Commercial gyms need a power rack for barbell training. One person squats, presses or benches in it without a spotter, so the rack must hold the bar at a chosen starting height and catch it if the lift fails. Between sets, other members use it for pull-ups with several hand positions, and it stores the plates. Gym floors are often rented and may not be drilled, so the rack stands free. It goes up in lifts and vans and is put together on site by two people with hand tools. The room is indoors, with sweat, chalk and daily rough use. Members change the heights themselves, so there must be no loose parts to lose and nothing that a knock can dislodge. The bar's grip must not be scratched.

| Item | Target or limit |
|---|---|
| Yearly volume | 500 racks |
| Factory cost | €950 at most |
| Floor space | 2,100 x 2,100 mm at most |
| Height | 2,700 mm at most |
| Longest piece to carry in | 2,600 mm |
| Bar (given) | 28 mm shaft, 1,310 mm between collars |
| Plates (given) | 450 mm across, 50.5 mm bore |
| Starting heights with the catch fitted below | from 900 mm or lower to 1,700 mm or higher, in steps of 85 mm at most |
| Lowest catching height | 700 mm at most |
| Level catching length | 400 mm at least |
| Loaded bar | 250 kg; three times its weight when caught |
| Upward knock that must not free a support or catch | 20 mm at least |
| Mass of one bar support / one catch | 8 kg / 18 kg at most |
| Pull-up user | 130 kg |
| Pull-up grips | 25 to 36 mm thick, 2,000 mm or more above the floor |
| Plate storage | 40 plates of 25 kg, 50 mm thick; stable with one side empty |

The designer's answer:

**What the loads come to**

I size about a fifth above the brief: a 300 kg bar, so 1.5 kN on each bar support and, at three times the weight, 4.5 kN on each catch. One user is 1.5 kN, which may hang from one hand. Five 25 kg plates weigh 1.23 kN; I allow 1.6 kN for each storage place.

**Lifting in front of four posts**

A cage around the lifter would hold its catches at both ends. But stored plates and the plates on the bar are both 450 mm across and must not meet, so a cage needs a lifting bay and a storage bay: six uprights. The cost aim decides for four, with the lifter in front and the plates on the rear pair.

The catches are then cantilevers, and the floor may not be drilled, so the rails must reach as far as the bar can. A bar against the end stop lies 661 mm ahead of the front upright's axis. The front feet end at 698 mm, so the load stays over them.

The uprights stand 1,178 mm apart. The attachments measure 1,256 mm overall, which leaves 27 mm to each bar collar.

**One tube, bolted joints**

A welded frame would not go up in a lift. Bolted, the longest piece is an upright of 2,345 mm. Rails, uprights, most cross members and the catches' arms and braces use 75 x 75 x 3 tube, which keeps stock and jigs few.

The worst catch puts 4.5 kN x 0.661 m = 3.0 kNm into a front upright. With its cross holes the section modulus is about 15,700 mm³, so the stress is 190 MPa if the top of the frame helps with none of it. That is too near the yield of S235, so the uprights are S355. The rails see about 130 MPa and stay S235.

Laser-cut 8 mm gussets join uprights to rails with M18 bolts. At the top corners the bolts cross inside one tube, so the two directions are staggered by 20 mm.

**A slot that gravity locks**

Round holes and a locking pin are simpler, but the pin gets lost or left out. I use hooked slots. Each attachment is a folded U, open to the outside, with a 25 mm pin. The pin drops into a 26 mm pocket, and the user must lift it about 26 mm before it can be drawn inward.

Cut into the upright, such slots would open one corner of the tube 22 times and take more than half of its front wall. A separate 6 mm channel carries them, and the tube needs only round holes. A pocket floor bears 4,500 / (25 x 6) = 30 MPa. The slots repeat every 75 mm: 52 mm of slot and 23 mm of land, which just takes the countersink of an M8 screw. Spacers through the tube hold the channel 12.5 mm off it, so the pins have room behind.

The channels are zinc plated, because sliding attachments would scrape powder off. Plastic liners run on them with 1 mm of play a side.

**Bar supports that hang plumb**

The hook's web liner reaches only 14 mm below the load pin. With 1 mm of play, the hook could lean 1/14, or 4 degrees. A 24 mm guide pin two slots higher cuts this to (0.5 + 1)/150, about half a degree. The catch's liners reach 127 mm below its pin, so it needs no second pin.

A bar against the hook's lip lies 67 mm out. That gives 1.5 kN x 67 mm = 100 Nm, or 135 MPa in the 8 mm seat even without its ribs.

**Arms that catch**

The arm is 610 mm of the frame tube. A brace at 32 degrees meets it 310 mm out, which leaves 281 mm of overhang to a bar at the stop: 1.26 kNm, about 70 MPa. A ramp turns a bar that lands near the upright forward onto the level pad. A bar that rolls to the end of an arm could mark its grip on a bare stop plate, so the plate's inner face has a 5 mm HDPE pad.

The load tips the carriage by 4.5 kN x 0.608 m = 2.74 kNm. Liners 290 mm apart carry that as 9.4 kN each. I estimate up to 285 MPa in the folded legs, still to be tested, so the carriage is 8 mm S355. At 6 mm the stress would rise by (8/6)², past yield.

**Plates on tapered pegs**

Forty plates go on eight pegs, four a side, 530 mm apart. Each peg has 301 mm of room for 250 mm of plates. It tapers from 49 mm at the tip to 38 mm at the root, so plates creep inward. A 25 mm rubber collar stops them 2.5 mm clear of the gussets' bolt heads.

A full peg puts 1.6 kN x 175 mm = 280 Nm into the upright. Halfway through the tube 146 Nm remains. An M12 stud alone, 9.6 mm at its relief, would see some 1,700 MPa. A 23.9 mm spigot inside the sleeve nut takes it at 109 MPa.

**Pull-ups**

A 32 x 3 mm bar crosses the rear; with 1.5 kN at mid-span it sees 225 MPa if its ends were free to turn, so it is S355. A beam across the front carries six handles of bent 25 mm rod. Each passes through both beam walls. One hand on a middle handle gives 1.5 kN x 250 mm, or 244 MPa, so the rods are S355 too. Steel sleeves, welded on, make the grips 28 mm; their knurl isn't in the model yet.

**Making 500 a year**

- Tubes are sawn and drilled in jigs. Mitres stay at 60 degrees or less.
- Gussets and flanges are laser-cut flats with round corners.
- Channels, carriages and seats are laser-cut and folded; the channels' cut-outs run right through the bend.
- Pins, spacers, grip sleeves, pegs and peg nuts are turned.
- The 34 pads and liners are of eight kinds. Eight injection moulds would strain the cost aim, so all are routed from 5 mm HDPE sheet, with screw heads 0.8 mm below the face.
- Feet, hook grips and collars are moulded rubber.
- Weldments are powder coated before plastics and rubber go on.

Bolts, nuts, washers, screws and peg caps are bought.

**Order of assembly**

The factory fits feet, channels, pads and grips. On site, the rails go either side of the rear cross member and the gussets are bolted on loosely. The uprights stand between the gussets, on the rails. Side members follow, then the pull-up bar and handle beam. The frame is squared and tightened from the floor upward, each nut to 55 Nm above the drag of its nylon insert, which a dial torque wrench shows as the nut runs on. Pegs, arms and hooks go on last.

**Check against the brief**

- Floor space: met, 1,905 x 1,820 mm (limit 2,100 x 2,100). Height: met, 2,432 mm (2,700). Longest piece: met, 2,345 mm (2,600).
- Two people, hand tools: met, the heaviest piece is a front upright with its channels, about 36 kg.
- Starting heights: met, 778 to 1,903 mm in 75 mm steps with the arms below (900 to 1,700 in 85). The top two of the 22 slots take only the guide pin.
- Lowest catch: met, 627 mm (700). Level length: met, 475 mm (at least 400).
- Upward knock: met, an attachment stays in its slot until it is lifted about 26 mm (20).
- Masses: met by estimate, 6.4 kg a hook (8) and 15.7 kg an arm (18).
- Bar on hooks: met by the sums above, 135 MPa in a seat that yields at 235. User: met at rest, 244 MPa of 355; fatigue at the handles' welds has to be worked out, and a hard swing on the front handles is to be tested at the top joints. Caught bar: to be tested, above all the arm carriage and an uneven landing. The carriage yields once one arm takes 355/285 = 1.25 times its half, so it needs thicker legs first; the channel's legs, under the same 9.4 kN, are still to be calculated.
- Grips: met, 28 and 32 mm thick (25 to 36); the lowest is 2,204 mm up (2,000).
- Bar's grip: met where the bar rests, on 5 mm HDPE. Not met at the top edges of the hooks' lips and the stop plates, which are only painted steel and need plastic covers.
- Sweat and chalk: not shown. Powder and zinc cover the frame, but the pins rub bare in their pockets and need a harder finish.
- Storage: met. With 500 kg on one side, at worst 206 mm outside the feet, 103 kg·m tips against about 287 kg x 0.62 m = 178.
- Cost: not costed; the parts must be priced against €950 before release. One main tube size, four uprights and routed pads serve it.

Weak spots, which stay open:

- The bolts clamp hollow tube without crush sleeves, which limits them to 55 Nm. That is 55/(0.2 x 0.018) = 15 kN of clamp and about 2.3 kN of grip a face. A hard catch can slip the base joints, and a hard swing the top ones, within their 2 mm hole clearance until the bolts bear. Repeated slip can work plain nuts loose, even on spring washers, so the frame has nylon-insert lock nuts instead. The insert's drag would use up part of the 55 Nm, so the 55 Nm comes on top of it. To stop the slip, the tubes need crush sleeves and the bolts more torque.
- The attachments rattle: 2 mm of play front to rear, and more where the screws draw the channel's legs in; thicker liners must take this up.
- The arm pads' screws hold in only three pitches of tube wall; rivet nuts would give them more.
- The hold of the bought peg caps is untested; they need a pull test, or glue.

design.py (build123d, millimetres) builds the pieces and their assembly, and ends with product, the parts list, where each made piece names the folder of its shop programs. Its other words: bodies: what moves as one, the first standing still; joins: how the copies of a body hold; joints: a tree, each at 0 in the pose drawn; order: each copy with the way it comes from, and how far; show: about six seconds of the product at work; carries: the load of its use; yearly: how many are made in a year; spec: the ratings, loads, sizes and flows of such a product. Part 1 of 2:

FILE: design.py
"""Power rack: a bolted steel frame with J-hooks, safety arms, plate pegs and pull-up handles."""
from collections import Counter
from math import cos, radians, sin, tan

from build123d import *


SIDES = LEFT, RIGHT = (-1, 1)
FRONT, REAR = -1, 1
X, Y, Z = Vector(1, 0, 0), Vector(0, 1, 0), Vector(0, 0, 1)
UP = (Align.CENTER, Align.CENTER, Align.MIN)

# Stock
TUBE, TUBE_R = 75, 6
WALL = 3
HALF = TUBE / 2
PLATE, SHEET, CAP_T = 8, 6, 3
BEND_R, SEAT_BEND_R = {SHEET: 7.5, PLATE: 15}, 10
ROD = 25
DRILLED_GAP, CUT_GAP = 0.25, 0.4  # of a rod or tube in the drilled or laser-cut hole that locates it for welding
VENT_D = 8

# Frame; heights are from the floor
POST_X, POST_Y, HEIGHT = 589, 738, 2432
FOOT_L, FOOT_W, FOOT_H, FOOT_R = 100, 65, 12, 4
RAIL_Z, RAIL_TOP = FOOT_H + HALF, FOOT_H + TUBE
RAIL_L, RAIL_FRONT = 1814, 710  # the tube, and its reach ahead of the front upright
FOOT_IN = 62  # from the tube's end
FOOT_PITCH, FOOT_RECESS_D, FOOT_PLATE_W, PLUG_WELD_D = 60, 18, 60, 13
INSERT_T, INSERT_RIM, INSERT_KEY_D = 3, 5, 20
FOOT_RECESS_H = FOOT_H - INSERT_T
BAND_HOLE_IN, TAIL_HOLE_IN, TAIL_HOLE_D = 296, 36, 13
GUSSET_W, GUSSET_H, GUSSET_STEP, CORNER_R = 250, 285, 110, 8
GUSSET_POST_HOLES, GUSSET_RAIL_PITCH = (110, 260), 190
TOP_Z = 2302  # middle of the top joints
SIDE_FLANGE_H, SIDE_PITCH = 200, 150
END_FLANGE_H, END_PITCH, FLANGE_R = 244, 190, 5
SPAN = 2 * (POST_X - HALF - PLATE)
SIDE_L = POST_Y - TUBE - 2 * PLATE
BAR_D, BAR_UP = 32, 45
BAR_L = SPAN + PLATE  # each end stands halfway through its flange
BEAM_UP, BEAM_R = 24, 4
SPARE_Z, SPARE_PITCH, SPARE_COUNT = 518, 190, 9

# Frame bolts: ISO 4014 M18, DIN 985 nylon-insert lock nuts, ISO 7091 washers.
# They clamp straight across the tubes, as is usual on racks, and take 55 Nm above the nuts' drag once the frame stands square.
BOLT_D, BOLT_PITCH, BOLT_HOLE, BOLT_AF, BOLT_HEAD_H, BOLT_THREAD = 18, 2.5, 20, 27, 11.5, 42
LONG_BOLT, SHORT_BOLT, NUT_H, NUT_HEX_H = 120, 110, 18.5, 13
WASHER_D, WASHER_T = 34, 3

# Small screws: ISO 10642 M6 x 10 and M8 x 25, ISO 7380 M8 x 16; all go in with thread lock, those of the pads at 2 Nm
M6, M6_CORE, M6_HOLE, M6_SINK, M6_L = 6, 5, 6.6, 15, 10
M8, M8_CORE, M8_HOLE, M8_SINK, M8_L, FOOT_SCREW_L = 8, 6.8, 9, 18.4, 25, 16
SUNK_HEAD = 2.24  # head diameter over thread diameter

# Handles: (first straight, bend angle, last straight), place along the beam, tilt of the bend
HANDLE_R, HANDLE_PROUD, HANDLE_CHAMFER = 60, 4, 2
WIDE_HANDLE, WIDE_X, WIDE_TILT = (190, 80, 178), 523, 15
MIDDLE_HANDLE, MIDDLE_X, MIDDLE_TILT = (238, 45, 144), 118, 30
LOW_HANDLE, LOW_X, LOW_TILT = (91, 105, 183), 339, 15
LONG_GRIP, SHORT_GRIP, GRIP_TIP = 165, 130, 10
GRIP_D, GRIP_BORE = 28, 25.4

# Slots and channels; x runs outward from the upright's axis
PIN_D, PIN_X, PIN_HEAD_D, PIN_FACE_D, PIN_HEAD_H = 25, -5, 32, 18, 4
PIN_L = 28  # through the channel, and short of the tube
SLOT_W, SLOT_Z, SLOT_PITCH, SLOT_COUNT, TOOTH_R, NOTCH_Y = 26, 430, 75, 22, 3, -15
SLOT_PLAY = (SLOT_W - PIN_D) / 2
SLOTS = [SLOT_Z + SLOT_PLAY + k * SLOT_PITCH for k in range(SLOT_COUNT)]  # pockets' centres; the last two take only a hook's guide pin
SPACER_D, SPACER_HEAD_D, SPACER_OUT, SPACER_THREAD, SPACER_DRILLED = 16, 20, 12.5, 22, 26
CHANNEL_PLAY = 1  # between the two channels, and over the spacers until the rear screws draw the legs in
SPACER_L = TUBE + 2 * SPACER_OUT - CHANNEL_PLAY
CHANNEL_W, CHANNEL_WEB = TUBE + 2 * (SPACER_OUT + SHEET), -47.5
CHANNEL_JOINT = SLOTS[10] + 1.5 * SLOT_W  # level with the roof of a slot
LOWER_CHANNEL, UPPER_CHANNEL = (305, CHANNEL_JOINT - CHANNEL_PLAY), (CHANNEL_JOINT, 2104)
LAND = (SLOT_PITCH - SLOT_W) / 2  # from a pocket's centre down to the screw under it
LOWER_SCREWS = [SLOTS[k] - LAND for k in (0, 3, 7, 10)]  # the lowest two
UPPER_SCREWS = [SLOTS[k] - LAND for k in (11, 15, 19)] + [UPPER_CHANNEL[1] - 25]
CHANNEL_SCREWS = LOWER_SCREWS + UPPER_SCREWS

# Pads: length, width and screw holes
PAD_T, PAD_R = 5, 4
PADS = {
    "Arm pad": (475, 65, [(x, 0) for x in (-210, -70, 70, 210)]),
    "Ramp pad": (130, 68, [(-45, 0), (45, 0)]),
    "Back pad": (205, 68, [(-90, 0), (0, 0), (90, 0)]),
    "Seat pad": (68, 58, [(-24, 0), (24, 0)]),
    "Lip pad": (68, 48, [(-24, 0), (24, 0)]),
    "Stop pad": (68, 34, [(-24, 0), (24, 0)]),
    "Liner": (90, 68, [(-30, 0), (30, 0)]),
    "Long liner": (170, 68, [(-60, 0), (60, 0)]),
}

# Carriages; heights are from the pin
LINER_PLAY = 1  # a side
INSIDE_W, INSIDE_WEB, CARRIAGE_EDGE = CHANNEL_W + 2 * (LINER_PLAY + PAD_T), CHANNEL_WEB - LINER_PLAY - PAD_T, 39
HOOK_T, ARM_T = SHEET, PLATE  # an arm's rear leg takes the blow of a dropped bar
HOOK_FRONT, ARM_FRONT = -INSIDE_W / 2 - HOOK_T, -INSIDE_W / 2 - ARM_T
WEB_LINER_IN = 40
HOOK_Z, HOOK_CARRIAGE = SLOT_Z + 14 * SLOT_PITCH, (-20, 265)
SEAT_W, SEAT_Z, SEAT_L, LIP_L, LIP_ANGLE, LIP_R = 70, 35, 71, 55, 45, 6
SEAT_PAD_OUT, LIP_PAD_OUT, BACK_PAD_Z = 39, 28, 157
RIB_L, RIB_H, RIB_TOE = 70, 46, 3
HOOK_HANDLE, HOOK_HANDLE_R, HOOK_HANDLE_Z = (36, 90, 138), 50, 205
HOOK_HANDLE_IN = 4  # into the carriage
HOOK_GRIP_D, HOOK_GRIP, HOOK_GRIP_TAPER = 29.5, 130, 6
HOOK_GRIP_BORE, HOOK_GRIP_LIP = 24, 1.2  # stretched over the rod
GUIDE_D, GUIDE_Z = 24, 2 * SLOT_PITCH  # a second pin, clear of its pocket's floor, keeps the hook plumb
GUIDE_SCREW, GUIDE_THREAD, GUIDE_DRILLED = BACK_PAD_Z - GUIDE_Z, 9, 12  # the back pad's middle screw goes into it
HOOK_HOLES = [(FRONT, 0, PIN_D), (FRONT, GUIDE_Z, GUIDE_D), (REAR, HOOK_HANDLE_Z, ROD)]  # leg, height, and the rod that is welded in
HOOK_LINERS = [(REAR, 35, "Liner"), (REAR, 175, "Long liner"), (FRONT, 85, "Liner")]
ARM_Z, ARM_CARRIAGE = SLOT_Z, (-133, 267)
ARM_L, ARM_UP, ARM_PAD_OUT, STOP_H = 610, 154.5, 365, 120
STOP_PAD_UP = 39  # from the stop plate's middle; the pad clears the weld on the arm
BRACE_Z, BRACE_ANGLE = -77, 32
BRACE_L = (ARM_UP - HALF - BRACE_Z) / sin(radians(BRACE_ANGLE))
RAMP_TUBE, RAMP_H, RAMP_ANGLE = 70, 71, 30
RAMP_UP = RAMP_H - RAMP_TUBE / 2 / cos(radians(RAMP_ANGLE))  # where its axis leaves the carriage
RAMP_L = RAMP_UP / sin(radians(RAMP_ANGLE))
RAMP_PAD_OUT = 52
ARM_HOLES = [(FRONT, 0, PIN_D)]
ARM_LINERS = [(REAR, -78, "Liner"), (REAR, 212, "Liner"), (FRONT, -78, "Liner"), (FRONT, 103, "Long liner")]

# Pegs; the tip fits the 50.5 bore of Olympic plates, which are stored evenly left and right
PEG_Z, PEG_PITCH, PEG_COUNT = 350, 530, 4
PEG_L, PEG_TIP_D, PEG_ROOT_D, PEG_R = 326, 49, 38, 4
COLLAR_D, COLLAR_H = 75, 25  # it stops the plates short of the gussets' bolt heads
COLLAR_BORE = 37  # stretched over the root
PEG_CAP_D, PEG_CAP_T, PEG_NUT_D, PEG_NUT_L, PEG_NUT_HEAD, PEG_KEY = 32, 2, 40, 41, 3, 12
PEG_HOLE, SHANK_D, SHANK_L = 32, 31.6, 36  # the nut's barrel seats on the shank once the upright's walls have sprung in by 1 mm
SPIGOT_BORE, SPIGOT_D, SPIGOT_L, SPIGOT_DEPTH = 24, 23.9, 19, 20  # the spigot takes the bending off the stud
M12, M12_PITCH, M12_CORE, STUD_L, RELIEF_D, RELIEF_W = 12, 1.75, 10.2, 15, 9.6, 3
KEY_DEPTH, KEY_PILOT, KEY_PILOT_DEPTH, CAP_RECESS = 6, 12.2, 8, 32.5
CAP_HOLE, CAP_HOLE_DEPTH = 28, 16  # the bore of a 32 x 2 tube, which the bought plug fits
CAP_DEEP, CAP_SKIN, CAP_RIBS, CAP_RIB_H, CAP_RIB_T, CAP_RIB_PITCH = 13, 1.6, 4, 1.2, 0.9, 2.8
CHAMFER = 1
STUD_ROOT, BARREL_L = SHANK_L + SPIGOT_L, PEG_NUT_L - PEG_NUT_HEAD
PEGS = [PEG_Z + k * PEG_PITCH for k in range(PEG_COUNT)]


# Places. A hole is drilled down the z axis of its place.

def on(at, normal, along=None):
    return Plane(origin=at, x_dir=along, z_dir=normal).location


def normal(place):
    return place.z_axis.direction


def pad_holes(kind, place):
    return [place * Pos(x, y) for x, y in PADS[kind][2]]


def post_bolt_holes():
    across = [FOOT_H + z for z in GUSSET_POST_HOLES] + [TOP_Z + k * END_PITCH / 2 for k in SIDES]
    return [on((HALF, 0, z), X) for z in across] + [on((0, -HALF, TOP_Z + k * SIDE_PITCH / 2), -Y) for k in SIDES]


def spare_holes():
    return [on((0, -HALF, SPARE_Z + k * SPARE_PITCH), -Y) for k in range(SPARE_COUNT)] + [
        on((HALF, 0, z + PEG_PITCH / 2), X) for z in PEGS[:-1]]


def screw_rows(heights, width):
    """The channel screws, front row then rear row."""
    return [on((0, k * width / 2, z), k * Y) for k in SIDES for z in heights]


def liners(ends, on_legs, side):
    """(kind, place) of the liners on a carriage's web and legs."""
    web = [("Liner", on((side * INSIDE_WEB, 0, z), side * X, Y)) for z in (ends[0] + WEB_LINER_IN, ends[1] - WEB_LINER_IN)]
    return web + [(kind, on((side * PIN_X, leg * INSIDE_W / 2, z), -leg * Y, Z)) for leg, z, kind in on_legs]


def hook_carriage_pads(side):
    return liners(HOOK_CARRIAGE, HOOK_LINERS, side) + [("Back pad", on((side * PIN_X, HOOK_FRONT, BACK_PAD_Z), -Y, Z))]


def arm_carriage_pads(side):
    return liners(ARM_CARRIAGE, ARM_LINERS, side)


def handle_places():
    """The beam's handles, left then right; each starts along x and bends toward y."""
    start, places = HALF + HANDLE_PROUD, {"Wide handle": [], "Middle handle": [], "Low handle": []}
    for s in SIDES:
        for name, at, heading, toward in (
                ("Wide handle", (s * WIDE_X, start, 0), -Y, (-s * X).rotate(Axis.Y, s * WIDE_TILT)),
                ("Middle handle", (s * MIDDLE_X, start, 0), -Y, (s * X).rotate(Axis.Y, -s * MIDDLE_TILT)),
                ("Low handle", (s * LOW_X, 0, start), -Z, (-Y).rotate(Axis.Z, -s * LOW_TILT))):
            places[name].append(on(at, heading.cross(toward), heading))
    return places


def handle_tip(sizes, radius=HANDLE_R):
    """The free end of a handle, with z pointing out of it."""
    lead, angle, tail = sizes
    return Pos(lead, radius) * Rot(Z=angle) * on((tail, -radius, 0), X)


RAIL_BOLTS = [RAIL_FRONT + y + k * GUSSET_RAIL_PITCH / 2 for y in (0, POST_Y) for k in SIDES]
RAIL_HOLES = [on((x, HALF, 0), Y) for x in [BAND_HOLE_IN] + RAIL_BOLTS]
TAIL_HOLE = on((RAIL_L - TAIL_HOLE_IN, HALF, 0), Y)
FEET = (FOOT_IN, RAIL_L - FOOT_IN)
FOOT_SCREWS = (-FOOT_PITCH / 2, FOOT_PITCH / 2)
FOOT_HOLES = [on((x + dx, 0, -HALF), -Z) for x in FEET for dx in FOOT_SCREWS]
INSERT = Pos(Z=FOOT_RECESS_H)
PLUG_WELDS = [on((x, 0, -HALF), -Z) for x in FEET]
PEG_HOLES = [on((HALF, 0, z), X) for z in PEGS]
GUSSET_HOLES = [(0, z) for z in GUSSET_POST_HOLES] + [(k * GUSSET_RAIL_PITCH / 2, HALF) for k in SIDES]
BEAM_HOLES = [on((SPAN / 2 + s * x, -HALF, 0), -Y) for s in SIDES for x in (WIDE_X, MIDDLE_X)] + [
    on((SPAN / 2 + s * LOW_X, 0, HALF), Z) for s in SIDES]
CROSS_VENT = on((SPAN / 2, 0, -HALF), -Z)
LIP = Pos(0, -SEAT_L, PLATE + SEAT_BEND_R) * Rot(X=-LIP_ANGLE) * Pos(0, 0, -SEAT_BEND_R)
SEAT_PADS = [("Seat pad", Pos(0, -SEAT_PAD_OUT, PLATE)), ("Lip pad", LIP * Pos(0, -LIP_PAD_OUT))]
ARM_PAD = on((ARM_PAD_OUT, HALF, 0), Y, X)
RAMP_PAD = on((RAMP_PAD_OUT, RAMP_TUBE / 2, 0), Y, X)
STOP_PAD = on((ARM_L, STOP_H / 2 - HALF + STOP_PAD_UP, 0), -X, Z)
SPACERS = [on((0, -HALF - SPACER_OUT, z), Y) for z in CHANNEL_SCREWS]


# Shapes that several pieces share

def box_section(size=TUBE, r=TUBE_R):
    with BuildSketch() as section:
        RectangleRounded(size, size, r)
        RectangleRounded(size - 2 * WALL, size - 2 * WALL, r - WALL, mode=Mode.SUBTRACT)
    return section.sketch


def tube(length, start=0, end=0, size=TUBE, r=TUBE_R):
    """Square tube along x, its ends mitred about z."""
    with BuildPart() as cut:
        with BuildSketch(Plane.YZ.offset(-size)):
            add(box_section(size, r))
        extrude(amount=length + 2 * size)
        split(bisect_by=Plane((0, 0, 0), z_dir=X.rotate(Axis.Z, -start)))
        split(bisect_by=Plane((length, 0, 0), z_dir=-X.rotate(Axis.Z, -end)))
    return cut.part


def post():
    """An upright with its bolt holes; its origin is on its axis at floor level."""
    with BuildPart() as upright:
        with BuildSketch(Plane.XY.offset(RAIL_TOP)):
            add(box_section())
        extrude(amount=HEIGHT - RAIL_TOP)
        with Locations(*post_bolt_holes()):
            Hole(BOLT_HOLE / 2, TUBE)
    return upright.part


def slot_outline(mouth):
    """A hooked slot about its pocket's centre; the mouth runs to x = -mouth."""
    with BuildSketch() as slot:
        with Locations((0, SLOT_W / 2)):
            SlotCenterToCenter(SLOT_W, SLOT_W, rotation=90)
        with Locations((-mouth / 2, SLOT_W)):
            Rectangle(mouth, SLOT_W)
        fillet(slot.vertices().sort_by_distance((-SLOT_W / 2, SLOT_W / 2))[0], TOOTH_R)
    return slot.sketch


def u_section(web, edge, width, ends, thickness):
    """Bent sheet that wraps the upright and is open toward +x."""
    with BuildPart() as bent:
        with BuildSketch(Plane.XY.offset(ends[0])) as section:
            for inset, mode in ((0, Mode.ADD), (thickness, Mode.SUBTRACT)):
                with Locations((edge, 0)):
                    RectangleRounded(2 * (edge - web - inset), width - 2 * inset, BEND_R[thickness] + thickness - inset, mode=mode)
            split(bisect_by=Plane.YZ.offset(edge), keep=Keep.BOTTOM)
        extrude(amount=ends[1] - ends[0])
    return bent.part


def channel(ends, screws):
    with BuildPart() as part:
        add(u_section(CHANNEL_WEB, HALF, CHANNEL_W, ends, SHEET))
        with BuildSketch(Plane.XZ.offset(-NOTCH_Y)):
            with Locations(*[(PIN_X, z) for z in SLOTS if ends[0] < z < ends[1]]):
                add(slot_outline(TUBE))
            if ends == LOWER_CHANNEL:  # its top slot is open, and the upper channel roofs it
                with Locations((PIN_X, CHANNEL_JOINT)):
                    Rectangle(SLOT_W, SLOT_W)
        extrude(amount=TUBE, mode=Mode.SUBTRACT)
        with Locations(*screw_rows(screws, CHANNEL_W)):
            CounterSinkHole(M8_HOLE / 2, M8_SINK / 2, SHEET, 90)
    return part.part


def carriage(ends, thickness, holes, pads):
    with BuildPart() as part:
        add(u_section(INSIDE_WEB - thickness, CARRIAGE_EDGE, INSIDE_W + 2 * thickness, ends, thickness))
        fillet(part.edges().filter_by(Axis.Y).group_by(Axis.X)[-1], CORNER_R)
        for leg, z, d in holes:
            with Locations(on((PIN_X, leg * INSIDE_W / 2, z), -leg * Y)):
                Hole((d + CUT_GAP) / 2, thickness)
        with Locations(*[hole for kind, place in pads for hole in pad_holes(kind, place)]):
            Hole(M6 / 2, thickness)
    return part.part


def plate(width, height, thickness, r, holes=()):
    """A plate with round corners; holes are (x, y, diameter)."""
    with BuildPart() as part:
        with BuildSketch():
            RectangleRounded(width, height, r)
            for x, y, d in holes:
                with Locations((x, y)):
                    Circle(d / 2, mode=Mode.SUBTRACT)
        extrude(amount=thickness)
    return part.part


def gusset(stepped):
    with BuildPart() as part:
        with BuildSketch() as outline:
            w = GUSSET_W / 2
            Polygon((-w, 0), (w, 0), (w, TUBE), (HALF, GUSSET_H), (-HALF, GUSSET_H), (-w, TUBE), align=None)
            if stepped:
                with Locations((-HALF, GUSSET_STEP)):
                    Rectangle(w, GUSSET_H, align=(Align.MAX, Align.MIN), mode=Mode.SUBTRACT)
            fillet(outline.vertices(), CORNER_R)
            with Locations(*GUSSET_HOLES):
                Circle(BOLT_HOLE / 2, mode=Mode.SUBTRACT)
        extrude(amount=PLATE)
    return part.part


def handle(sizes, radius=HANDLE_R):
    lead, angle, tail = sizes
    with BuildPart() as rod:
        with BuildLine():
            straight = Line((0, 0), (lead, 0))
            bend = JernArc(straight @ 1, straight % 1, radius, angle)
            Line(bend @ 1, bend @ 1 + (bend % 1) * tail)
        with BuildSketch(Plane.YZ):
            Circle(ROD / 2)
        sweep()
        chamfer([end.edge() for end in rod.faces().filter_by(GeomType.PLANE)], HANDLE_CHAMFER)
    return rod.part


def turned(*profile):
    """A round piece from the corners (diameter, z) of its half section."""
    with BuildPart() as part:
        with BuildSketch(Plane.XZ):
            with BuildLine():
                Polyline(*[(d / 2, z) for d, z in profile], close=True)
            make_face()
        revolve(axis=Axis.Z)
    return part.part


def grip(length):
    return turned((GRIP_BORE, 0), (GRIP_D, 0), (GRIP_D, -length), (GRIP_BORE, -length))


def pad(kind):
    length, width, holes = PADS[kind]
    with BuildPart() as part:
        add(plate(length, width, PAD_T, PAD_R))
        with Locations(*[(x, y, PAD_T) for x, y in holes]):
            CounterSinkHole(M6_HOLE / 2, M6_SINK / 2, PAD_T, 90)
    return part.part


def hexagon(across, low, high):
    with BuildPart() as part:
        with BuildSketch(Plane.XY.offset(low)):
            RegularPolygon(across / 2, 6, major_radius=False)
        extrude(amount=high - low)
    return part.part


# Base

def make_base_rail():
    with BuildPart() as rail:
        add(tube(RAIL_L))
        with Locations(*RAIL_HOLES):
            Hole(BOLT_HOLE / 2, TUBE)
        with Locations(TAIL_HOLE):
            Hole(TAIL_HOLE_D / 2, TUBE)
        with Locations(*FOOT_HOLES):
            Hole(M8_HOLE / 2, WALL)
        with Locations(*PLUG_WELDS):
            Hole(PLUG_WELD_D / 2, WALL)
    return rail.part


def make_rail_cap():
    return plate(TUBE, TUBE, CAP_T, TUBE_R, [(0, 0, VENT_D)])


def make_foot_plate():  # tapped M8, plug-welded inside the rail
    return plate(FOOT_L, FOOT_PLATE_W, PLATE, FLANGE_R, [(x, 0, M8) for x in FOOT_SCREWS])


def make_foot_insert():  # moulded in flush with the foot's top, so that the screws clamp steel on steel
    holes = [(x, 0, M8_HOLE) for x in FOOT_SCREWS] + [(0, 0, INSERT_KEY_D)]
    return plate(FOOT_L - 2 * INSERT_RIM, FOOT_W - 2 * INSERT_RIM, INSERT_T, FOOT_R, holes)


def make_foot():
    with BuildPart() as foot:
        add(plate(FOOT_L, FOOT_W, FOOT_H, FOOT_R))
        add(INSERT * make_foot_insert(), mode=Mode.SUBTRACT)
        with Locations(*[on((x, 0, 0), -Z) for x in FOOT_SCREWS]):
            CounterBoreHole(M8_HOLE / 2, FOOT_RECESS_D / 2, FOOT_RECESS_H)
    return foot.part


def make_gusset():
    return gusset(stepped=False)


def make_inner_gusset():
    return gusset(stepped=True)


def make_cross_tube():
    with BuildPart() as part:
        add(tube(SPAN))
        with Locations(CROSS_VENT):
            Hole(VENT_D / 2, WALL)
    return part.part


# Uprights

def make_front_upright():
    with BuildPart() as upright:
        add(post())
        with Locations(*SPACERS):
            Hole((SPACER_D + DRILLED_GAP) / 2, SPACER_L)
    return upright.part


def make_rear_upright():
    with BuildPart() as upright:
        add(post())
        with Locations(*spare_holes()):
            Hole(BOLT_HOLE / 2, TUBE)
        with Locations(*PEG_HOLES):
            Hole(PEG_HOLE / 2, TUBE)
    return upright.part

def make_weld_spacer():  # its head sets the channel's stand-off
    # Held in the channels' drill jig, it is welded all round at the rear wall, and beside its head only, clear of the pins.
    c, cone = CHAMFER, M8_CORE / 2 * tan(radians(20))
    hole = [(0, SPACER_DRILLED), (M8_CORE, SPACER_DRILLED - cone), (M8_CORE, SPACER_THREAD), (M8, SPACER_THREAD), (M8, 0)]
    outside = [(SPACER_HEAD_D - 2 * c, 0), (SPACER_HEAD_D, c), (SPACER_HEAD_D, SPACER_OUT), (SPACER_D, SPACER_OUT),
               (SPACER_D, SPACER_L - c), (SPACER_D - 2 * c, SPACER_L)]
    return turned(*hole, *outside, *[(d, SPACER_L - z) for d, z in reversed(hole)])


def make_right_lower_channel():
    return channel(LOWER_CHANNEL, LOWER_SCREWS)


def make_left_lower_channel():
    return mirror(make_right_lower_channel(), Plane.YZ)


def make_right_upper_channel():
    return channel(UPPER_CHANNEL, UPPER_SCREWS)


def make_left_upper_channel():
    return mirror(make_right_upper_channel(), Plane.YZ)


# Top members

def make_side_tube():
    return tube(SIDE_L)


def make_side_flange():  # the middle hole vents the tube
    return plate(TUBE, SIDE_FLANGE_H, PLATE, FLANGE_R, [(0, k * SIDE_PITCH / 2, BOLT_HOLE) for k in SIDES] + [(0, 0, VENT_D)])


def end_flange(hole):
    return plate(TUBE, END_FLANGE_H, PLATE, FLANGE_R, [(0, k * END_PITCH / 2, BOLT_HOLE) for k in SIDES] + [hole])


def make_bar_flange():
    return end_flange((0, BAR_UP, BAR_D + CUT_GAP))


def make_beam_flange():  # the middle hole vents the beam
    return end_flange((0, BEAM_UP, VENT_D))


def make_pull_up_bar():
    end = BAR_L / 2
    return turned((BAR_D, -end), (BAR_D, end), (BAR_D - 2 * WALL, end), (BAR_D - 2 * WALL, -end))


def make_beam_tube():
    with BuildPart() as beam:
        add(tube(SPAN, r=BEAM_R))
        with Locations(*BEAM_HOLES):
            Hole((ROD + DRILLED_GAP) / 2, TUBE)
    return beam.part


def make_wide_handle():
    return handle(WIDE_HANDLE)


def make_middle_handle():
    return handle(MIDDLE_HANDLE)


def make_low_handle():
    return handle(LOW_HANDLE)


def make_long_grip():
    return grip(LONG_GRIP)


def make_short_grip():
    return grip(SHORT_GRIP)


# Hooks and arms

def make_right_hook_carriage():
    return carriage(HOOK_CARRIAGE, HOOK_T, HOOK_HOLES, hook_carriage_pads(RIGHT))


def make_left_hook_carriage():
    return mirror(make_right_hook_carriage(), Plane.YZ)


def make_right_arm_carriage():
    return carriage(ARM_CARRIAGE, ARM_T, ARM_HOLES, arm_carriage_pads(RIGHT))


def make_left_arm_carriage():
    return mirror(make_right_arm_carriage(), Plane.YZ)


def make_load_pin():
    return turned((0, -PIN_L), (PIN_D - 2 * CHAMFER, -PIN_L), (PIN_D, CHAMFER - PIN_L), (PIN_D, 0), (PIN_HEAD_D, 0),
                  (PIN_HEAD_D, PIN_HEAD_H / 2), (PIN_FACE_D, PIN_HEAD_H), (0, PIN_HEAD_H))


def make_guide_pin():  # welded in flush behind the back pad
    c = CHAMFER
    with BuildPart() as pin:
        add(turned((0, -PIN_L), (GUIDE_D - 2 * c, -PIN_L), (GUIDE_D, c - PIN_L), (GUIDE_D, 0), (0, 0)))
        with Locations((0, GUIDE_SCREW)):
            CounterBoreHole(M6_CORE / 2, M6 / 2, GUIDE_THREAD, GUIDE_DRILLED)
    return pin.part


def make_hook_seat():
    with BuildPart() as seat:
        with BuildSketch(Plane.YZ):
            with BuildLine():
                flat = Line((0, PLATE / 2), (-SEAT_L, PLATE / 2))
                bend = JernArc(flat @ 1, flat % 1, SEAT_BEND_R + PLATE / 2, -LIP_ANGLE)
                Line(bend @ 1, bend @ 1 + (bend % 1) * LIP_L)
            trace(line_width=PLATE)
        extrude(amount=SEAT_W / 2, both=True)
        fillet(seat.edges().filter_by(Axis((0, 0, 0), normal(LIP))).group_by(Axis.Y)[0], LIP_R)
        with Locations(*[hole for kind, place in SEAT_PADS for hole in pad_holes(kind, place)]):
            Hole(M6 / 2, PLATE)
    return seat.part


def make_hook_rib():
    with BuildPart() as rib:
        with BuildSketch():
            Polygon((0, 0), (0, -RIB_H), (RIB_TOE, -RIB_H), (RIB_L, -RIB_TOE), (RIB_L, 0), align=None)
        extrude(amount=SHEET / 2, both=True)
    return rib.part


def make_hook_handle():
    return handle(HOOK_HANDLE, HOOK_HANDLE_R)


def make_hook_grip():
    d, bore, lip, taper = HOOK_GRIP_D, HOOK_GRIP_BORE, HOOK_GRIP_BORE + 2 * HOOK_GRIP_LIP, HOOK_GRIP_TAPER
    return turned((bore, 0), (lip, 0), (d, -taper), (d, taper - HOOK_GRIP), (lip, -HOOK_GRIP), (bore, -HOOK_GRIP))


def make_arm_tube():
    with BuildPart() as arm:
        add(tube(ARM_L))
        with Locations(*pad_holes("Arm pad", ARM_PAD)):
            Hole(M6 / 2, WALL)
    return arm.part


def make_arm_brace():
    return tube(BRACE_L, BRACE_ANGLE, BRACE_ANGLE - 90)


def make_arm_ramp():
    with BuildPart() as ramp:
        add(tube(RAMP_L, -RAMP_ANGLE, 90 - RAMP_ANGLE, RAMP_TUBE))
        with Locations(*pad_holes("Ramp pad", RAMP_PAD)):
            Hole(M6 / 2, WALL)
    return ramp.part


def make_stop_plate():  # tapped M6 for its pad; its y axis points down on the arm
    return plate(TUBE, STOP_H, PLATE, TUBE_R, [(x, -STOP_PAD_UP, M6) for x, _ in PADS["Stop pad"][2]])


def make_arm_pad():
    return pad("Arm pad")


def make_ramp_pad():
    return pad("Ramp pad")


def make_back_pad():
    return pad("Back pad")


def make_seat_pad():
    return pad("Seat pad")


def make_lip_pad():
    return pad("Lip pad")


def make_stop_pad():
    return pad("Stop pad")


def make_liner():
    return pad("Liner")


def make_long_liner():
    return pad("Long liner")


# Pegs; z = 0 is the face that bears on the upright

def make_peg():  # shank, spigot and stud
    recess, spigot = PEG_L - PEG_CAP_T, -STUD_ROOT
    tip, floor, c = spigot - STUD_L, recess - CAP_HOLE_DEPTH, CHAMFER
    with BuildPart() as peg:
        add(turned((0, tip), (RELIEF_D, tip), (M12, tip + (M12 - RELIEF_D) / 2), (M12, spigot - RELIEF_W),
                   (RELIEF_D, spigot - RELIEF_W), (RELIEF_D, spigot), (SPIGOT_D - 2 * c, spigot), (SPIGOT_D, spigot + c),
                   (SPIGOT_D, -SHANK_L), (SHANK_D - 2 * c, -SHANK_L), (SHANK_D, c - SHANK_L), (SHANK_D, 0), (PEG_ROOT_D, 0),
                   (PEG_ROOT_D, COLLAR_H), (PEG_TIP_D, PEG_L - 2 * PEG_R), (PEG_TIP_D, PEG_L), (CAP_RECESS, PEG_L),
                   (CAP_RECESS, recess), (CAP_HOLE, recess), (CAP_HOLE, floor), (0, floor)))
        fillet(peg.faces().sort_by(Axis.Z)[-1].outer_wire().edges(), PEG_R)
    return peg.part


def make_peg_collar():
    with BuildPart() as collar:
        Cylinder(COLLAR_D / 2, COLLAR_H, align=UP)
        fillet(collar.edges().filter_by(GeomType.CIRCLE), PEG_R)
        Hole(COLLAR_BORE / 2)
    return collar.part


def make_peg_nut():  # it takes 40 Nm; the peg's shoulder grips the upright harder than the thread turns it
    end, pilot, c = -BARREL_L, PEG_NUT_HEAD - KEY_PILOT_DEPTH, CHAMFER
    with BuildPart() as nut:
        add(turned((SPIGOT_BORE, end), (SHANK_D - 2 * c, end), (SHANK_D, end + c), (SHANK_D, 0), (PEG_NUT_D, 0),
                   (PEG_NUT_D, PEG_NUT_HEAD - c), (PEG_NUT_D - 2 * c, PEG_NUT_HEAD), (KEY_PILOT, PEG_NUT_HEAD), (KEY_PILOT, pilot),
                   (M12, pilot), (M12, end + SPIGOT_DEPTH), (SPIGOT_BORE, end + SPIGOT_DEPTH)))
        add(hexagon(PEG_KEY, PEG_NUT_HEAD - KEY_DEPTH, PEG_NUT_HEAD), mode=Mode.SUBTRACT)
    return nut.part


# Bought parts

def make_peg_cap():  # its ribs are 1 mm over the bore as sold, and are drawn squeezed
    sleeve = CAP_HOLE / 2 - CAP_RIB_H
    with BuildPart() as plug:
        Cylinder(PEG_CAP_D / 2, PEG_CAP_T, align=UP)
        fillet(plug.edges().sort_by(Axis.Z)[-1], 0.4 * PEG_CAP_T)
        with Locations(*[(0, 0, -(k + 1) * CAP_RIB_PITCH) for k in range(CAP_RIBS)]):
            Cylinder(CAP_HOLE / 2, CAP_RIB_T, align=UP)
        with Locations((0, 0, -CAP_DEEP)):
            Cylinder(sleeve, CAP_DEEP, align=UP)
            Cylinder(sleeve - CAP_SKIN, CAP_DEEP, align=UP, mode=Mode.SUBTRACT)
    return plug.part


def spanner_flats(height):
    corners, c = 1.2 * BOLT_AF, 0.1 * BOLT_AF * tan(radians(30))
    with BuildPart() as part:
        add(turned((0, 0), (BOLT_AF - 1, 0), (corners, c), (corners, height - c), (BOLT_AF - 1, height), (0, height)))
        add(hexagon(BOLT_AF, 0, height), mode=Mode.INTERSECT)
    return part.part


def make_bolt(length):
    with BuildPart() as bolt:
        add(turned((0, 0), (BOLT_D, 0), (BOLT_D, CHAMFER - length), (BOLT_D - 2 * CHAMFER, -length), (0, -length)))
        add(spanner_flats(BOLT_HEAD_H))
    return bolt.part


def make_nut():  # a round collar holds its nylon ring
    with BuildPart() as nut:
        add(spanner_flats(NUT_HEX_H))
        Cylinder(BOLT_AF / 2 - 1, NUT_H, align=UP)
        Hole(BOLT_D / 2)
    return nut.part


def make_washer():
    return turned((BOLT_HOLE, 0), (WASHER_D, 0), (WASHER_D, WASHER_T), (BOLT_HOLE, WASHER_T))


def make_sunk_screw(d, length, key):
    head = SUNK_HEAD * d
    with BuildPart() as screw:
        add(turned((0, 0), (head, 0), (d, (d - head) / 2), (d, d / 10 - length), (0.8 * d, -length), (0, -length)))
        add(hexagon(key, -0.44 * d, 0), mode=Mode.SUBTRACT)
    return screw.part


def make_foot_screw():  # ISO 7380 button head
    with BuildPart() as screw:
        add(turned((0, -FOOT_SCREW_L), (M8, -FOOT_SCREW_L), (M8, 0), (14, 0), (14, 0.7), (12.7, 1.8), (6, 4.4), (0, 4.4)))
        add(hexagon(5, 1.5, 4.4), mode=Mode.SUBTRACT)
    return screw.part


# Where the copies stand: left before right, front before rear

FRONT_POSTS = [Pos(s * POST_X, 0) for s in SIDES]
REAR_POSTS = [Pos(s * POST_X, POST_Y) for s in SIDES]
RAILS = [on((s * POST_X, -RAIL_FRONT, RAIL_Z), Z, Y) for s in SIDES]
FOOT_PLACES = [rail * Pos(x, 0, -RAIL_Z) for rail in RAILS for x in FEET]
BEAM = Pos(0, 0, TOP_Z + BEAM_UP)
HANDLES = {name: [BEAM * place for place in places] for name, places in handle_places().items()}
LONG_GRIPS = [p * handle_tip(sizes) * Pos(Z=-GRIP_TIP) for name, sizes in (("Wide handle", WIDE_HANDLE), ("Low handle", LOW_HANDLE)) for p in HANDLES[name]]
SHORT_GRIPS = [p * at for at in (on((HANDLE_PROUD + TUBE + GRIP_TIP, 0, 0), -X), handle_tip(MIDDLE_HANDLE) * Pos(Z=-GRIP_TIP))
               for p in HANDLES["Middle handle"]]
HOOKS = [Pos(s * (POST_X + PIN_X), HOOK_FRONT, HOOK_Z) for s in SIDES]  # on the pin's axis, at the carriage's face
ARMS = [Pos(s * (POST_X + PIN_X), ARM_FRONT, ARM_Z) for s in SIDES]
SEATS = [hook * Pos(Z=SEAT_Z) for hook in HOOKS]
HOOK_HANDLES = [hook * on((0, -2 * HOOK_FRONT - HOOK_HANDLE_IN, HOOK_HANDLE_Z), -X, Y) for hook in HOOKS]
FORWARD = on((0, 0, 0), -X, -Y)  # x points ahead, y up
ARM_TUBES = [arm * Pos(Z=ARM_UP) * FORWARD for arm in ARMS]
BRACES = [arm * Pos(Z=BRACE_Z) * FORWARD * Rot(Z=BRACE_ANGLE) for arm in ARMS]
RAMPS = [arm * Pos(Z=ARM_UP + HALF + RAMP_UP) * FORWARD * Rot(Z=-RAMP_ANGLE) for arm in ARMS]
PEG_PLACES = [on((s * (POST_X + HALF), POST_Y, z), s * X) for s in SIDES for z in PEGS]


def fitted_pads():
    """(attachment, kind, place) of every pad and liner."""
    for k, (s, hand) in enumerate(zip(SIDES, ("left", "right"))):
        for kind, place in hook_carriage_pads(s):
            yield f"{hand} hook", kind, FRONT_POSTS[k] * Pos(Z=HOOK_Z) * place
        for kind, place in SEAT_PADS:
            yield f"{hand} hook", kind, SEATS[k] * place
        for kind, place in arm_carriage_pads(s):
            yield f"{hand} arm", kind, FRONT_POSTS[k] * Pos(Z=ARM_Z) * place
        yield f"{hand} arm", "Ramp pad", RAMPS[k] * RAMP_PAD
        yield f"{hand} arm", "Arm pad", ARM_TUBES[k] * ARM_PAD
        yield f"{hand} arm", "Stop pad", ARM_TUBES[k] * STOP_PAD


def pads_of(kind):
    return [place for _, k, place in fitted_pads() if k == kind]


def sunk(sink, d):
    """From the mouth of a countersink down to the screw's head."""
    return Pos(Z=(SUNK_HEAD * d - sink) / 2)


def side_place(s, x, y, z):
    """A plate that faces the side s, with its y axis up."""
    return on((s * x, y, z), s * X, s * Y)


# Bolts in sets of four: the outer face of the joint, and the length clamped
POST_OUT, BASE_GRIP, TOP_GRIP = POST_X + HALF, TUBE + 2 * PLATE, TUBE + PLATE
BOLTS = [(side_place(s, POST_OUT + PLATE, y + dy, FOOT_H + z), BASE_GRIP)
         for holes in (GUSSET_HOLES[2:], GUSSET_HOLES[:2]) for s in SIDES for y in (0, POST_Y) for dy, z in holes]
BOLTS += [(on((s * POST_X, y + way * HALF, TOP_Z + k * SIDE_PITCH / 2), way * Y, X), TOP_GRIP)
          for y, way in ((0, -1), (POST_Y, 1)) for s in SIDES for k in SIDES]
BOLTS += [(side_place(s, POST_OUT, y, TOP_Z + k * END_PITCH / 2), TOP_GRIP) for s in SIDES for y in (0, POST_Y) for k in SIDES]
NUT_FACES = [place * Pos(Z=-length) * Rot(X=180) for place, length in BOLTS]

if __name__ == "__main__":
    rail, rail_cap, foot_plate, foot, foot_screw = make_base_rail(), make_rail_cap(), make_foot_plate(), make_foot(), make_foot_screw()
    foot_insert, gusset_plate, inner_gusset = make_foot_insert(), make_gusset(), make_inner_gusset()
    front_upright, rear_upright, spacer = make_front_upright(), make_rear_upright(), make_weld_spacer()
    side_tube, side_flange, bar_flange, beam_flange = make_side_tube(), make_side_flange(), make_bar_flange(), make_beam_flange()
    wide, middle, low = make_wide_handle(), make_middle_handle(), make_low_handle()
    long_grip, short_grip, hook_grip = make_long_grip(), make_short_grip(), make_hook_grip()
    pin, guide_pin, seat, rib, hook_handle = make_load_pin(), make_guide_pin(), make_hook_seat(), make_hook_rib(), make_hook_handle()
    arm_tube, brace, ramp, stop_plate = make_arm_tube(), make_arm_brace(), make_arm_ramp(), make_stop_plate()
    peg, collar, peg_cap, peg_nut = make_peg(), make_peg_collar(), make_peg_cap(), make_peg_nut()
    long_bolt, short_bolt, nut = make_bolt(LONG_BOLT), make_bolt(SHORT_BOLT), make_nut()
    washer = make_washer()
    pad_screw, channel_screw = make_sunk_screw(M6, M6_L, 4), make_sunk_screw(M8, M8_L, 5)
    pads = {kind: pad(kind) for kind in PADS}
    assembly = Compound(children=[
        *[p * rail for p in RAILS],  # Base rail
        *[p * on((x, 0, 0), way, Y) * rail_cap for p in RAILS for x, way in ((0, -X), (RAIL_L, X))],  # Rail cap
        *[p * Pos(Z=FOOT_H + WALL) * foot_plate for p in FOOT_PLACES],  # Foot plate
        *[p * foot for p in FOOT_PLACES],  # Foot
        *[p * INSERT * foot_insert for p in FOOT_PLACES],  # Foot insert
        *[p * on((x, 0, FOOT_RECESS_H), -Z) * foot_screw for p in FOOT_PLACES for x in FOOT_SCREWS],  # Foot screw
        Pos(-SPAN / 2, POST_Y, RAIL_Z) * make_cross_tube(),  # Cross tube-1
        *[side_place(s, SPAN / 2, POST_Y, FOOT_H) * gusset_plate for s in SIDES],  # Gusset
        *[side_place(s, POST_OUT, y, FOOT_H) * gusset_plate for s in SIDES for y in (0, POST_Y)],  # Gusset
        *[side_place(1, s * (SPAN + PLATE) / 2 - PLATE / 2, 0, FOOT_H) * inner_gusset for s in SIDES],  # Inner gusset
        *[p * front_upright for p in FRONT_POSTS],  # Front upright
        *[p * rear_upright for p in REAR_POSTS],  # Rear upright
        *[p * at * spacer for p in FRONT_POSTS for at in SPACERS],  # Weld spacer
        FRONT_POSTS[0] * make_left_lower_channel(),  # Left lower channel-1
        FRONT_POSTS[0] * make_left_upper_channel(),  # Left upper channel-1
        FRONT_POSTS[1] * make_right_lower_channel(),  # Right lower channel-1
        FRONT_POSTS[1] * make_right_upper_channel(),  # Right upper channel-1
        *[p * at * sunk(M8_SINK, M8) * channel_screw for p in FRONT_POSTS for at in screw_rows(CHANNEL_SCREWS, CHANNEL_W)],  # Channel screw
        *[on((s * POST_X, HALF + PLATE, TOP_Z), Z, Y) * side_tube for s in SIDES],  # Side tube

        *[on((s * POST_X, y, TOP_Z), -Y, X) * side_flange for s in SIDES for y in (HALF + PLATE, POST_Y - HALF)],  # Side flange
        on((0, POST_Y, TOP_Z + BAR_UP), X) * make_pull_up_bar(),  # Pull-up bar-1
        *[side_place(s, SPAN / 2, POST_Y, TOP_Z) * bar_flange for s in SIDES],  # Bar flange
        BEAM * Pos(-SPAN / 2) * make_beam_tube(),  # Beam tube-1
        *[side_place(s, SPAN / 2, 0, TOP_Z) * beam_flange for s in SIDES],  # Beam flange
        *[p * wide for p in HANDLES["Wide handle"]],  # Wide handle
        *[p * middle for p in HANDLES["Middle handle"]],  # Middle handle
        *[p * low for p in HANDLES["Low handle"]],  # Low handle
        *[p * long_grip for p in LONG_GRIPS],  # Long grip
        *[p * short_grip for p in SHORT_GRIPS],  # Short grip
        FRONT_POSTS[0] * Pos(Z=HOOK_Z) * make_left_hook_carriage(),  # Left hook carriage-1
        FRONT_POSTS[1] * Pos(Z=HOOK_Z) * make_right_hook_carriage(),  # Right hook carriage-1
        FRONT_POSTS[0] * Pos(Z=ARM_Z) * make_left_arm_carriage(),  # Left arm carriage-1
        FRONT_POSTS[1] * Pos(Z=ARM_Z) * make_right_arm_carriage(),  # Right arm carriage-1
        *[p * Rot(X=90) * pin for p in HOOKS + ARMS],  # Load pin
        *[p * Pos(Z=GUIDE_Z) * Rot(X=90) * guide_pin for p in HOOKS],  # Guide pin
        *[p * seat for p in SEATS],  # Hook seat
        *[p * Pos(s * (SEAT_W - SHEET) / 2) * FORWARD * rib for p in SEATS for s in SIDES],  # Hook rib
        *[p * hook_handle for p in HOOK_HANDLES],  # Hook handle
        *[p * handle_tip(HOOK_HANDLE, HOOK_HANDLE_R) * hook_grip for p in HOOK_HANDLES],  # Hook grip
        *[p * arm_tube for p in ARM_TUBES],  # Arm tube
        *[p * brace for p in BRACES],  # Arm brace
        *[p * ramp for p in RAMPS],  # Arm ramp
        *[p * on((ARM_L, STOP_H / 2 - HALF, 0), X, Z) * stop_plate for p in ARM_TUBES],  # Stop plate
        *[p * pads["Arm pad"] for p in pads_of("Arm pad")],  # Arm pad
        *[p * pads["Ramp pad"] for p in pads_of("Ramp pad")],  # Ramp pad
        *[p * pads["Back pad"] for p in pads_of("Back pad")],  # Back pad
        *[p * pads["Seat pad"] for p in pads_of("Seat pad")],  # Seat pad
        *[p * pads["Lip pad"] for p in pads_of("Lip pad")],  # Lip pad
        *[p * pads["Stop pad"] for p in pads_of("Stop pad")],  # Stop pad
        *[p * pads["Liner"] for p in pads_of("Liner")],  # Liner
        *[p * pads["Long liner"] for p in pads_of("Long liner")],  # Long liner
        *[at * Pos(Z=PAD_T) * sunk(M6_SINK, M6) * pad_screw for _, kind, p in fitted_pads() for at in pad_holes(kind, p)],  # Pad screw
        *[p * peg for p in PEG_PLACES],  # Peg
        *[p * collar for p in PEG_PLACES],  # Peg collar
        *[p * Pos(Z=PEG_L - PEG_CAP_T) * peg_cap for p in PEG_PLACES],  # Peg cap
        *[p * Pos(Z=-TUBE) * Rot(X=180) * peg_nut for p in PEG_PLACES],  # Peg nut
        *[p * Pos(Z=WASHER_T) * long_bolt for p, length in BOLTS if length == BASE_GRIP],  # Long bolt
        *[p * Pos(Z=WASHER_T) * short_bolt for p, length in BOLTS if length == TOP_GRIP],  # Short bolt
        *[p * washer for p in [p for p, _ in BOLTS] + NUT_FACES],  # Washer
        *[p * Pos(Z=WASHER_T) * nut for p in NUT_FACES],  # Nut
    ])


# The product: pieces, joins, order of assembly and motion

def copies(name, first, count=1):
    return [f"{name}-{first + k}" for k in range(count)]


def put(names, way=None, travel=60):
    return {"put": names} if way is None else {"put": names, "from": list(way), "travel": travel}


def welds(piece, others):
    return [[other, piece, "weld"] for other in others]  # MIG


def pad_steps(attachment):
    count = Counter()
    for owner, kind, place in fitted_pads():
        screws = len(PADS[kind][2])
        if owner == attachment:
            yield put(copies(kind, count[kind] + 1), normal(place), 20)
            yield put(copies("Pad screw", count["screws"] + 1, screws), normal(place), 20)
        count.update({kind: 1, "screws": screws})


def bolt_steps(first, count):
    for k in range(first, first + count, 4):
        out, long_ones = normal(BOLTS[k][0]), len(BOLTS) // 2
        yield put(copies("Washer", k + 1, 4), out, 20)
        yield put(copies("Long bolt" if k < long_ones else "Short bolt", k % long_ones + 1, 4), out, LONG_BOLT + 10)
        for name, number in (("Washer", len(BOLTS) + k), ("Nut", k)):
            yield put(copies(name, number + 1, 4), -out, 30)


def thread(d, pitch, z0, z1, male):
    return {"male": male, "d": d, "pitch": pitch, "from": [0, 0, z0], "to": [0, 0, z1]}


def made(material, finish, *names, **more):
    return {name: {"folder": name.lower().replace(" ", "_").replace("-", "_"), "material": material, "finish": finish, **more} for name in names}


def plated(name, **more):
    return {"bought": name, "material": "zinc steel", "finish": "zinc steel", **more}


def move_all(part, hooks, arms):
    return {"move": {f"{name}.{part}": hooks if "hook" in name else arms for name in list(bodies)[1:]}, "seconds": 1.2}


# A hook or arm is lifted out of its pocket, drawn inward off the upright, and carried to another slot.
LIFT, DRAW = SLOT_W + SLOT_PLAY, 130
SWING = 1.3
HEADROOM = TOP_Z + BEAM_UP - HALF - 3  # a carriage that is carried up ends under the beam
HOOK_SHIFT, ARM_SHIFT = 3 * SLOT_PITCH, 7 * SLOT_PITCH
joins, groups, bodies, joints = [], [], {"frame": []}, []
for n in range(1, len(FOOT_PLACES) + 1):
    joins.append([f"Foot-{n}", f"Foot insert-{n}", "overmould"])
    groups.append({"group": f"foot {n}", "steps": [put([f"Foot insert-{n}"]), put([f"Foot-{n}"], -Z)]})
for k, (s, hand) in enumerate(zip(SIDES, ("Left", "Right"))):
    n, out = k + 1, s * X

    caps, plates = copies("Rail cap", 2 * k + 1, 2), copies("Foot plate", 2 * k + 1, 2)
    joins += welds(f"Base rail-{n}", caps + plates)
    groups.append({"group": f"rail {n}", "steps": [
        put([f"Base rail-{n}"]), put(plates[:1], -Y, 150), put(plates[1:], Y, 150), put(caps[:1], -Y), put(caps[1:], Y),
        put([f"@foot {2 * k + i}" for i in (1, 2)], -Z), put(copies("Foot screw", 4 * k + 1, 4), -Z)]})

    joins += welds(f"Front upright-{n}", copies("Weld spacer", 8 * k + 1, 8))
    groups.append({"group": f"upright {n}", "steps": [
        put([f"Front upright-{n}"]), put(copies("Weld spacer", 8 * k + 1, 8), -Y, 120),
        put([f"{hand} lower channel-1"], -out, DRAW), put([f"{hand} upper channel-1"], -out, DRAW),
        put(copies("Channel screw", 16 * k + 1, 8), -Y), put(copies("Channel screw", 16 * k + 9, 8), Y)]})

    flanges = copies("Side flange", 2 * k + 1, 2)
    joins += welds(f"Side tube-{n}", flanges)
    groups.append({"group": f"side member {n}", "steps": [put([f"Side tube-{n}"]), put(flanges[:1], -Y), put(flanges[1:], Y)]})

    hook, ribs = f"{hand} hook carriage-1", copies("Hook rib", 2 * k + 1, 2)
    joins += welds(hook, [f"Load pin-{n}", f"Guide pin-{n}", f"Hook seat-{n}", f"Hook handle-{n}"] + ribs) + welds(f"Hook seat-{n}", ribs)
    joins.append([f"Hook grip-{n}", f"Hook handle-{n}", "press"])
    hook_steps = [put([hook]), put([f"Load pin-{n}", f"Guide pin-{n}"], -Y), put([f"Hook seat-{n}"], -Y), put(ribs, -Y, 100),
                  put([f"Hook handle-{n}"], Y), put([f"Hook grip-{n}"], -Z, 150)]

    arm = f"{hand} arm carriage-1"
    joins += welds(arm, [f"Load pin-{n + 2}", f"Arm tube-{n}", f"Arm brace-{n}", f"Arm ramp-{n}"])
    joins += welds(f"Arm tube-{n}", [f"Arm brace-{n}", f"Arm ramp-{n}", f"Stop plate-{n}"])
    arm_steps = [put([f"Arm ramp-{n}"]), put([f"Arm tube-{n}"], -Z), put([arm], Y), put([f"Load pin-{n + 2}"], -Y),
                 put([f"Arm brace-{n}"], out, 100), put([f"Stop plate-{n}"], -Y)]

    for kind, steps, catch, z, top in (("hook", hook_steps, [f"Load pin-{n}", f"{hand} upper channel-1"], HOOK_Z, HOOK_CARRIAGE[1]),
                                       ("arm", arm_steps, [f"Load pin-{n + 2}", f"{hand} lower channel-1"], ARM_Z, ARM_CARRIAGE[1])):
        name = f"{hand.lower()} {kind}"
        steps += pad_steps(name)
        groups.append({"group": name, "steps": steps})
        bodies[name] = [copy for step in steps for copy in step["put"]]
        # The range is that of the piece once drawn off; on the upright, the slot's roof ends the slide at LIFT
        joints.append({"name": name, "type": "turn-slide", "on": "frame", "moves": name, "axis": list(Z), "about": list(s * Y),
                       "at": [s * (POST_X + PIN_X), -CHANNEL_W / 2, z + DRAW / radians(SWING)],
                       "range": {"slide": [SLOT_Z - z, HEADROOM - top - z], "turn": [0, SWING]},
                       "after": {f"{name}.slide": LIFT, f"{name}.turn": SWING}, "comes_out": True, "holds_by": catch})

joins += welds("Cross tube-1", copies("Gusset", 1, 2)) + welds("Pull-up bar-1", copies("Bar flange", 1, 2))
joins += welds("Beam tube-1", [copy for name in ("Beam flange", *HANDLES) for copy in copies(name, 1, 2)])
GRIPS = list(zip(copies("Long grip", 1, 4) + copies("Short grip", 1, 4), LONG_GRIPS + SHORT_GRIPS,
                 [copy for name in ("Wide", "Low", "Middle", "Middle") for copy in copies(f"{name} handle", 1, 2)]))
joins += [[sleeve, rod, "weld"] for sleeve, _, rod in GRIPS]  # TIG
for rod in [copy for name in HANDLES for copy in copies(name, 1, 2)]:
    groups.append({"group": rod.lower(), "steps": [put([rod])] + [
        put([sleeve], normal(place), 250) for sleeve, place, its_rod in GRIPS if its_rod == rod]})
groups += [
    {"group": "cross member", "steps": [put(["Cross tube-1"]), put(["Gusset-1"], -X), put(["Gusset-2"], X)]},
    {"group": "pull-up bar", "steps": [put(["Pull-up bar-1"]), put(["Bar flange-1"], -X), put(["Bar flange-2"], X)]},
    {"group": "handle beam", "steps": [
        put(["Beam tube-1"]), put(["Beam flange-1"], -X), put(["Beam flange-2"], X),
        put(copies("@wide handle", 1, 2) + copies("@middle handle", 1, 2), -Y, 100), put(copies("@low handle", 1, 2), -Z, 100)]}]
for n, place in enumerate(PEG_PLACES, 1):
    joins += [[f"Peg collar-{n}", f"Peg-{n}", "press"], [f"Peg cap-{n}", f"Peg-{n}", "press"]]
    groups.append({"group": f"peg {n}", "steps": [
        put([f"Peg-{n}"]), put([f"Peg collar-{n}"], -normal(place), 100), put([f"Peg cap-{n}"], normal(place), 20)]})

POWDER = "light grey paint"
product = {
    "name": "Power rack",
    "yearly": 500,
    "pieces": {
        **made("mild steel S235", POWDER, "Base rail", "Rail cap", "Foot plate", "Cross tube", "Gusset", "Inner gusset",
               "Weld spacer", "Side tube", "Side flange", "Bar flange", "Beam tube", "Beam flange", "Long grip", "Short grip",
               "Left hook carriage", "Right hook carriage", "Guide pin", "Hook seat", "Hook rib",
               "Hook handle", "Arm tube", "Arm brace", "Arm ramp", "Stop plate"),
        **made("structural steel S355", POWDER, "Front upright", "Rear upright", "Pull-up bar", "Wide handle", "Middle handle",
               "Low handle", "Load pin", "Left arm carriage", "Right arm carriage"),
        **made("mild steel S235", "zinc steel", "Left lower channel", "Right lower channel", "Left upper channel", "Right upper channel"),
        **made("HDPE", "dark grey plastic", *PADS),
        **made("mild steel S235", "blackened steel", "Foot insert"),
        **made("rubber NR", "black rubber", "Foot", "Hook grip", "Peg collar"),
        **made("steel C45", "zinc steel", "Peg", threads=[thread(M12, M12_PITCH, -STUD_ROOT - RELIEF_W, -STUD_ROOT - STUD_L, True)]),
        **made("steel C45", "zinc steel", "Peg nut", threads=[thread(M12, M12_PITCH, SPIGOT_DEPTH - BARREL_L, PEG_NUT_HEAD - KEY_PILOT_DEPTH, False)]),
        "Peg cap": {"bought": "ribbed end plug for round tube 32 x 2, head 32 x 2", "material": "polyethylene", "finish": "light grey plastic", "grams": 4},
        "Long bolt": plated("hexagon bolt ISO 4014 M18 x 120, 8.8", threads=[thread(BOLT_D, BOLT_PITCH, BOLT_THREAD - LONG_BOLT, -LONG_BOLT, True)]),
        "Short bolt": plated("hexagon bolt ISO 4014 M18 x 110, 8.8", threads=[thread(BOLT_D, BOLT_PITCH, BOLT_THREAD - SHORT_BOLT, -SHORT_BOLT, True)]),
        "Nut": plated("nylon-insert lock nut DIN 985 M18, class 8", threads=[thread(BOLT_D, BOLT_PITCH, 0, NUT_H, False)]),
        "Washer": plated("plain washer M18, 20 x 34 x 3"),
        "Pad screw": {"bought": "ISO10642 M6x10"},
        "Channel screw": {"bought": "ISO10642 M8x25"},
        "Foot screw": {"bought": "ISO7380 M8x16"},
    },
    "bodies": bodies,
    "joins": joins,
    "joints": joints,
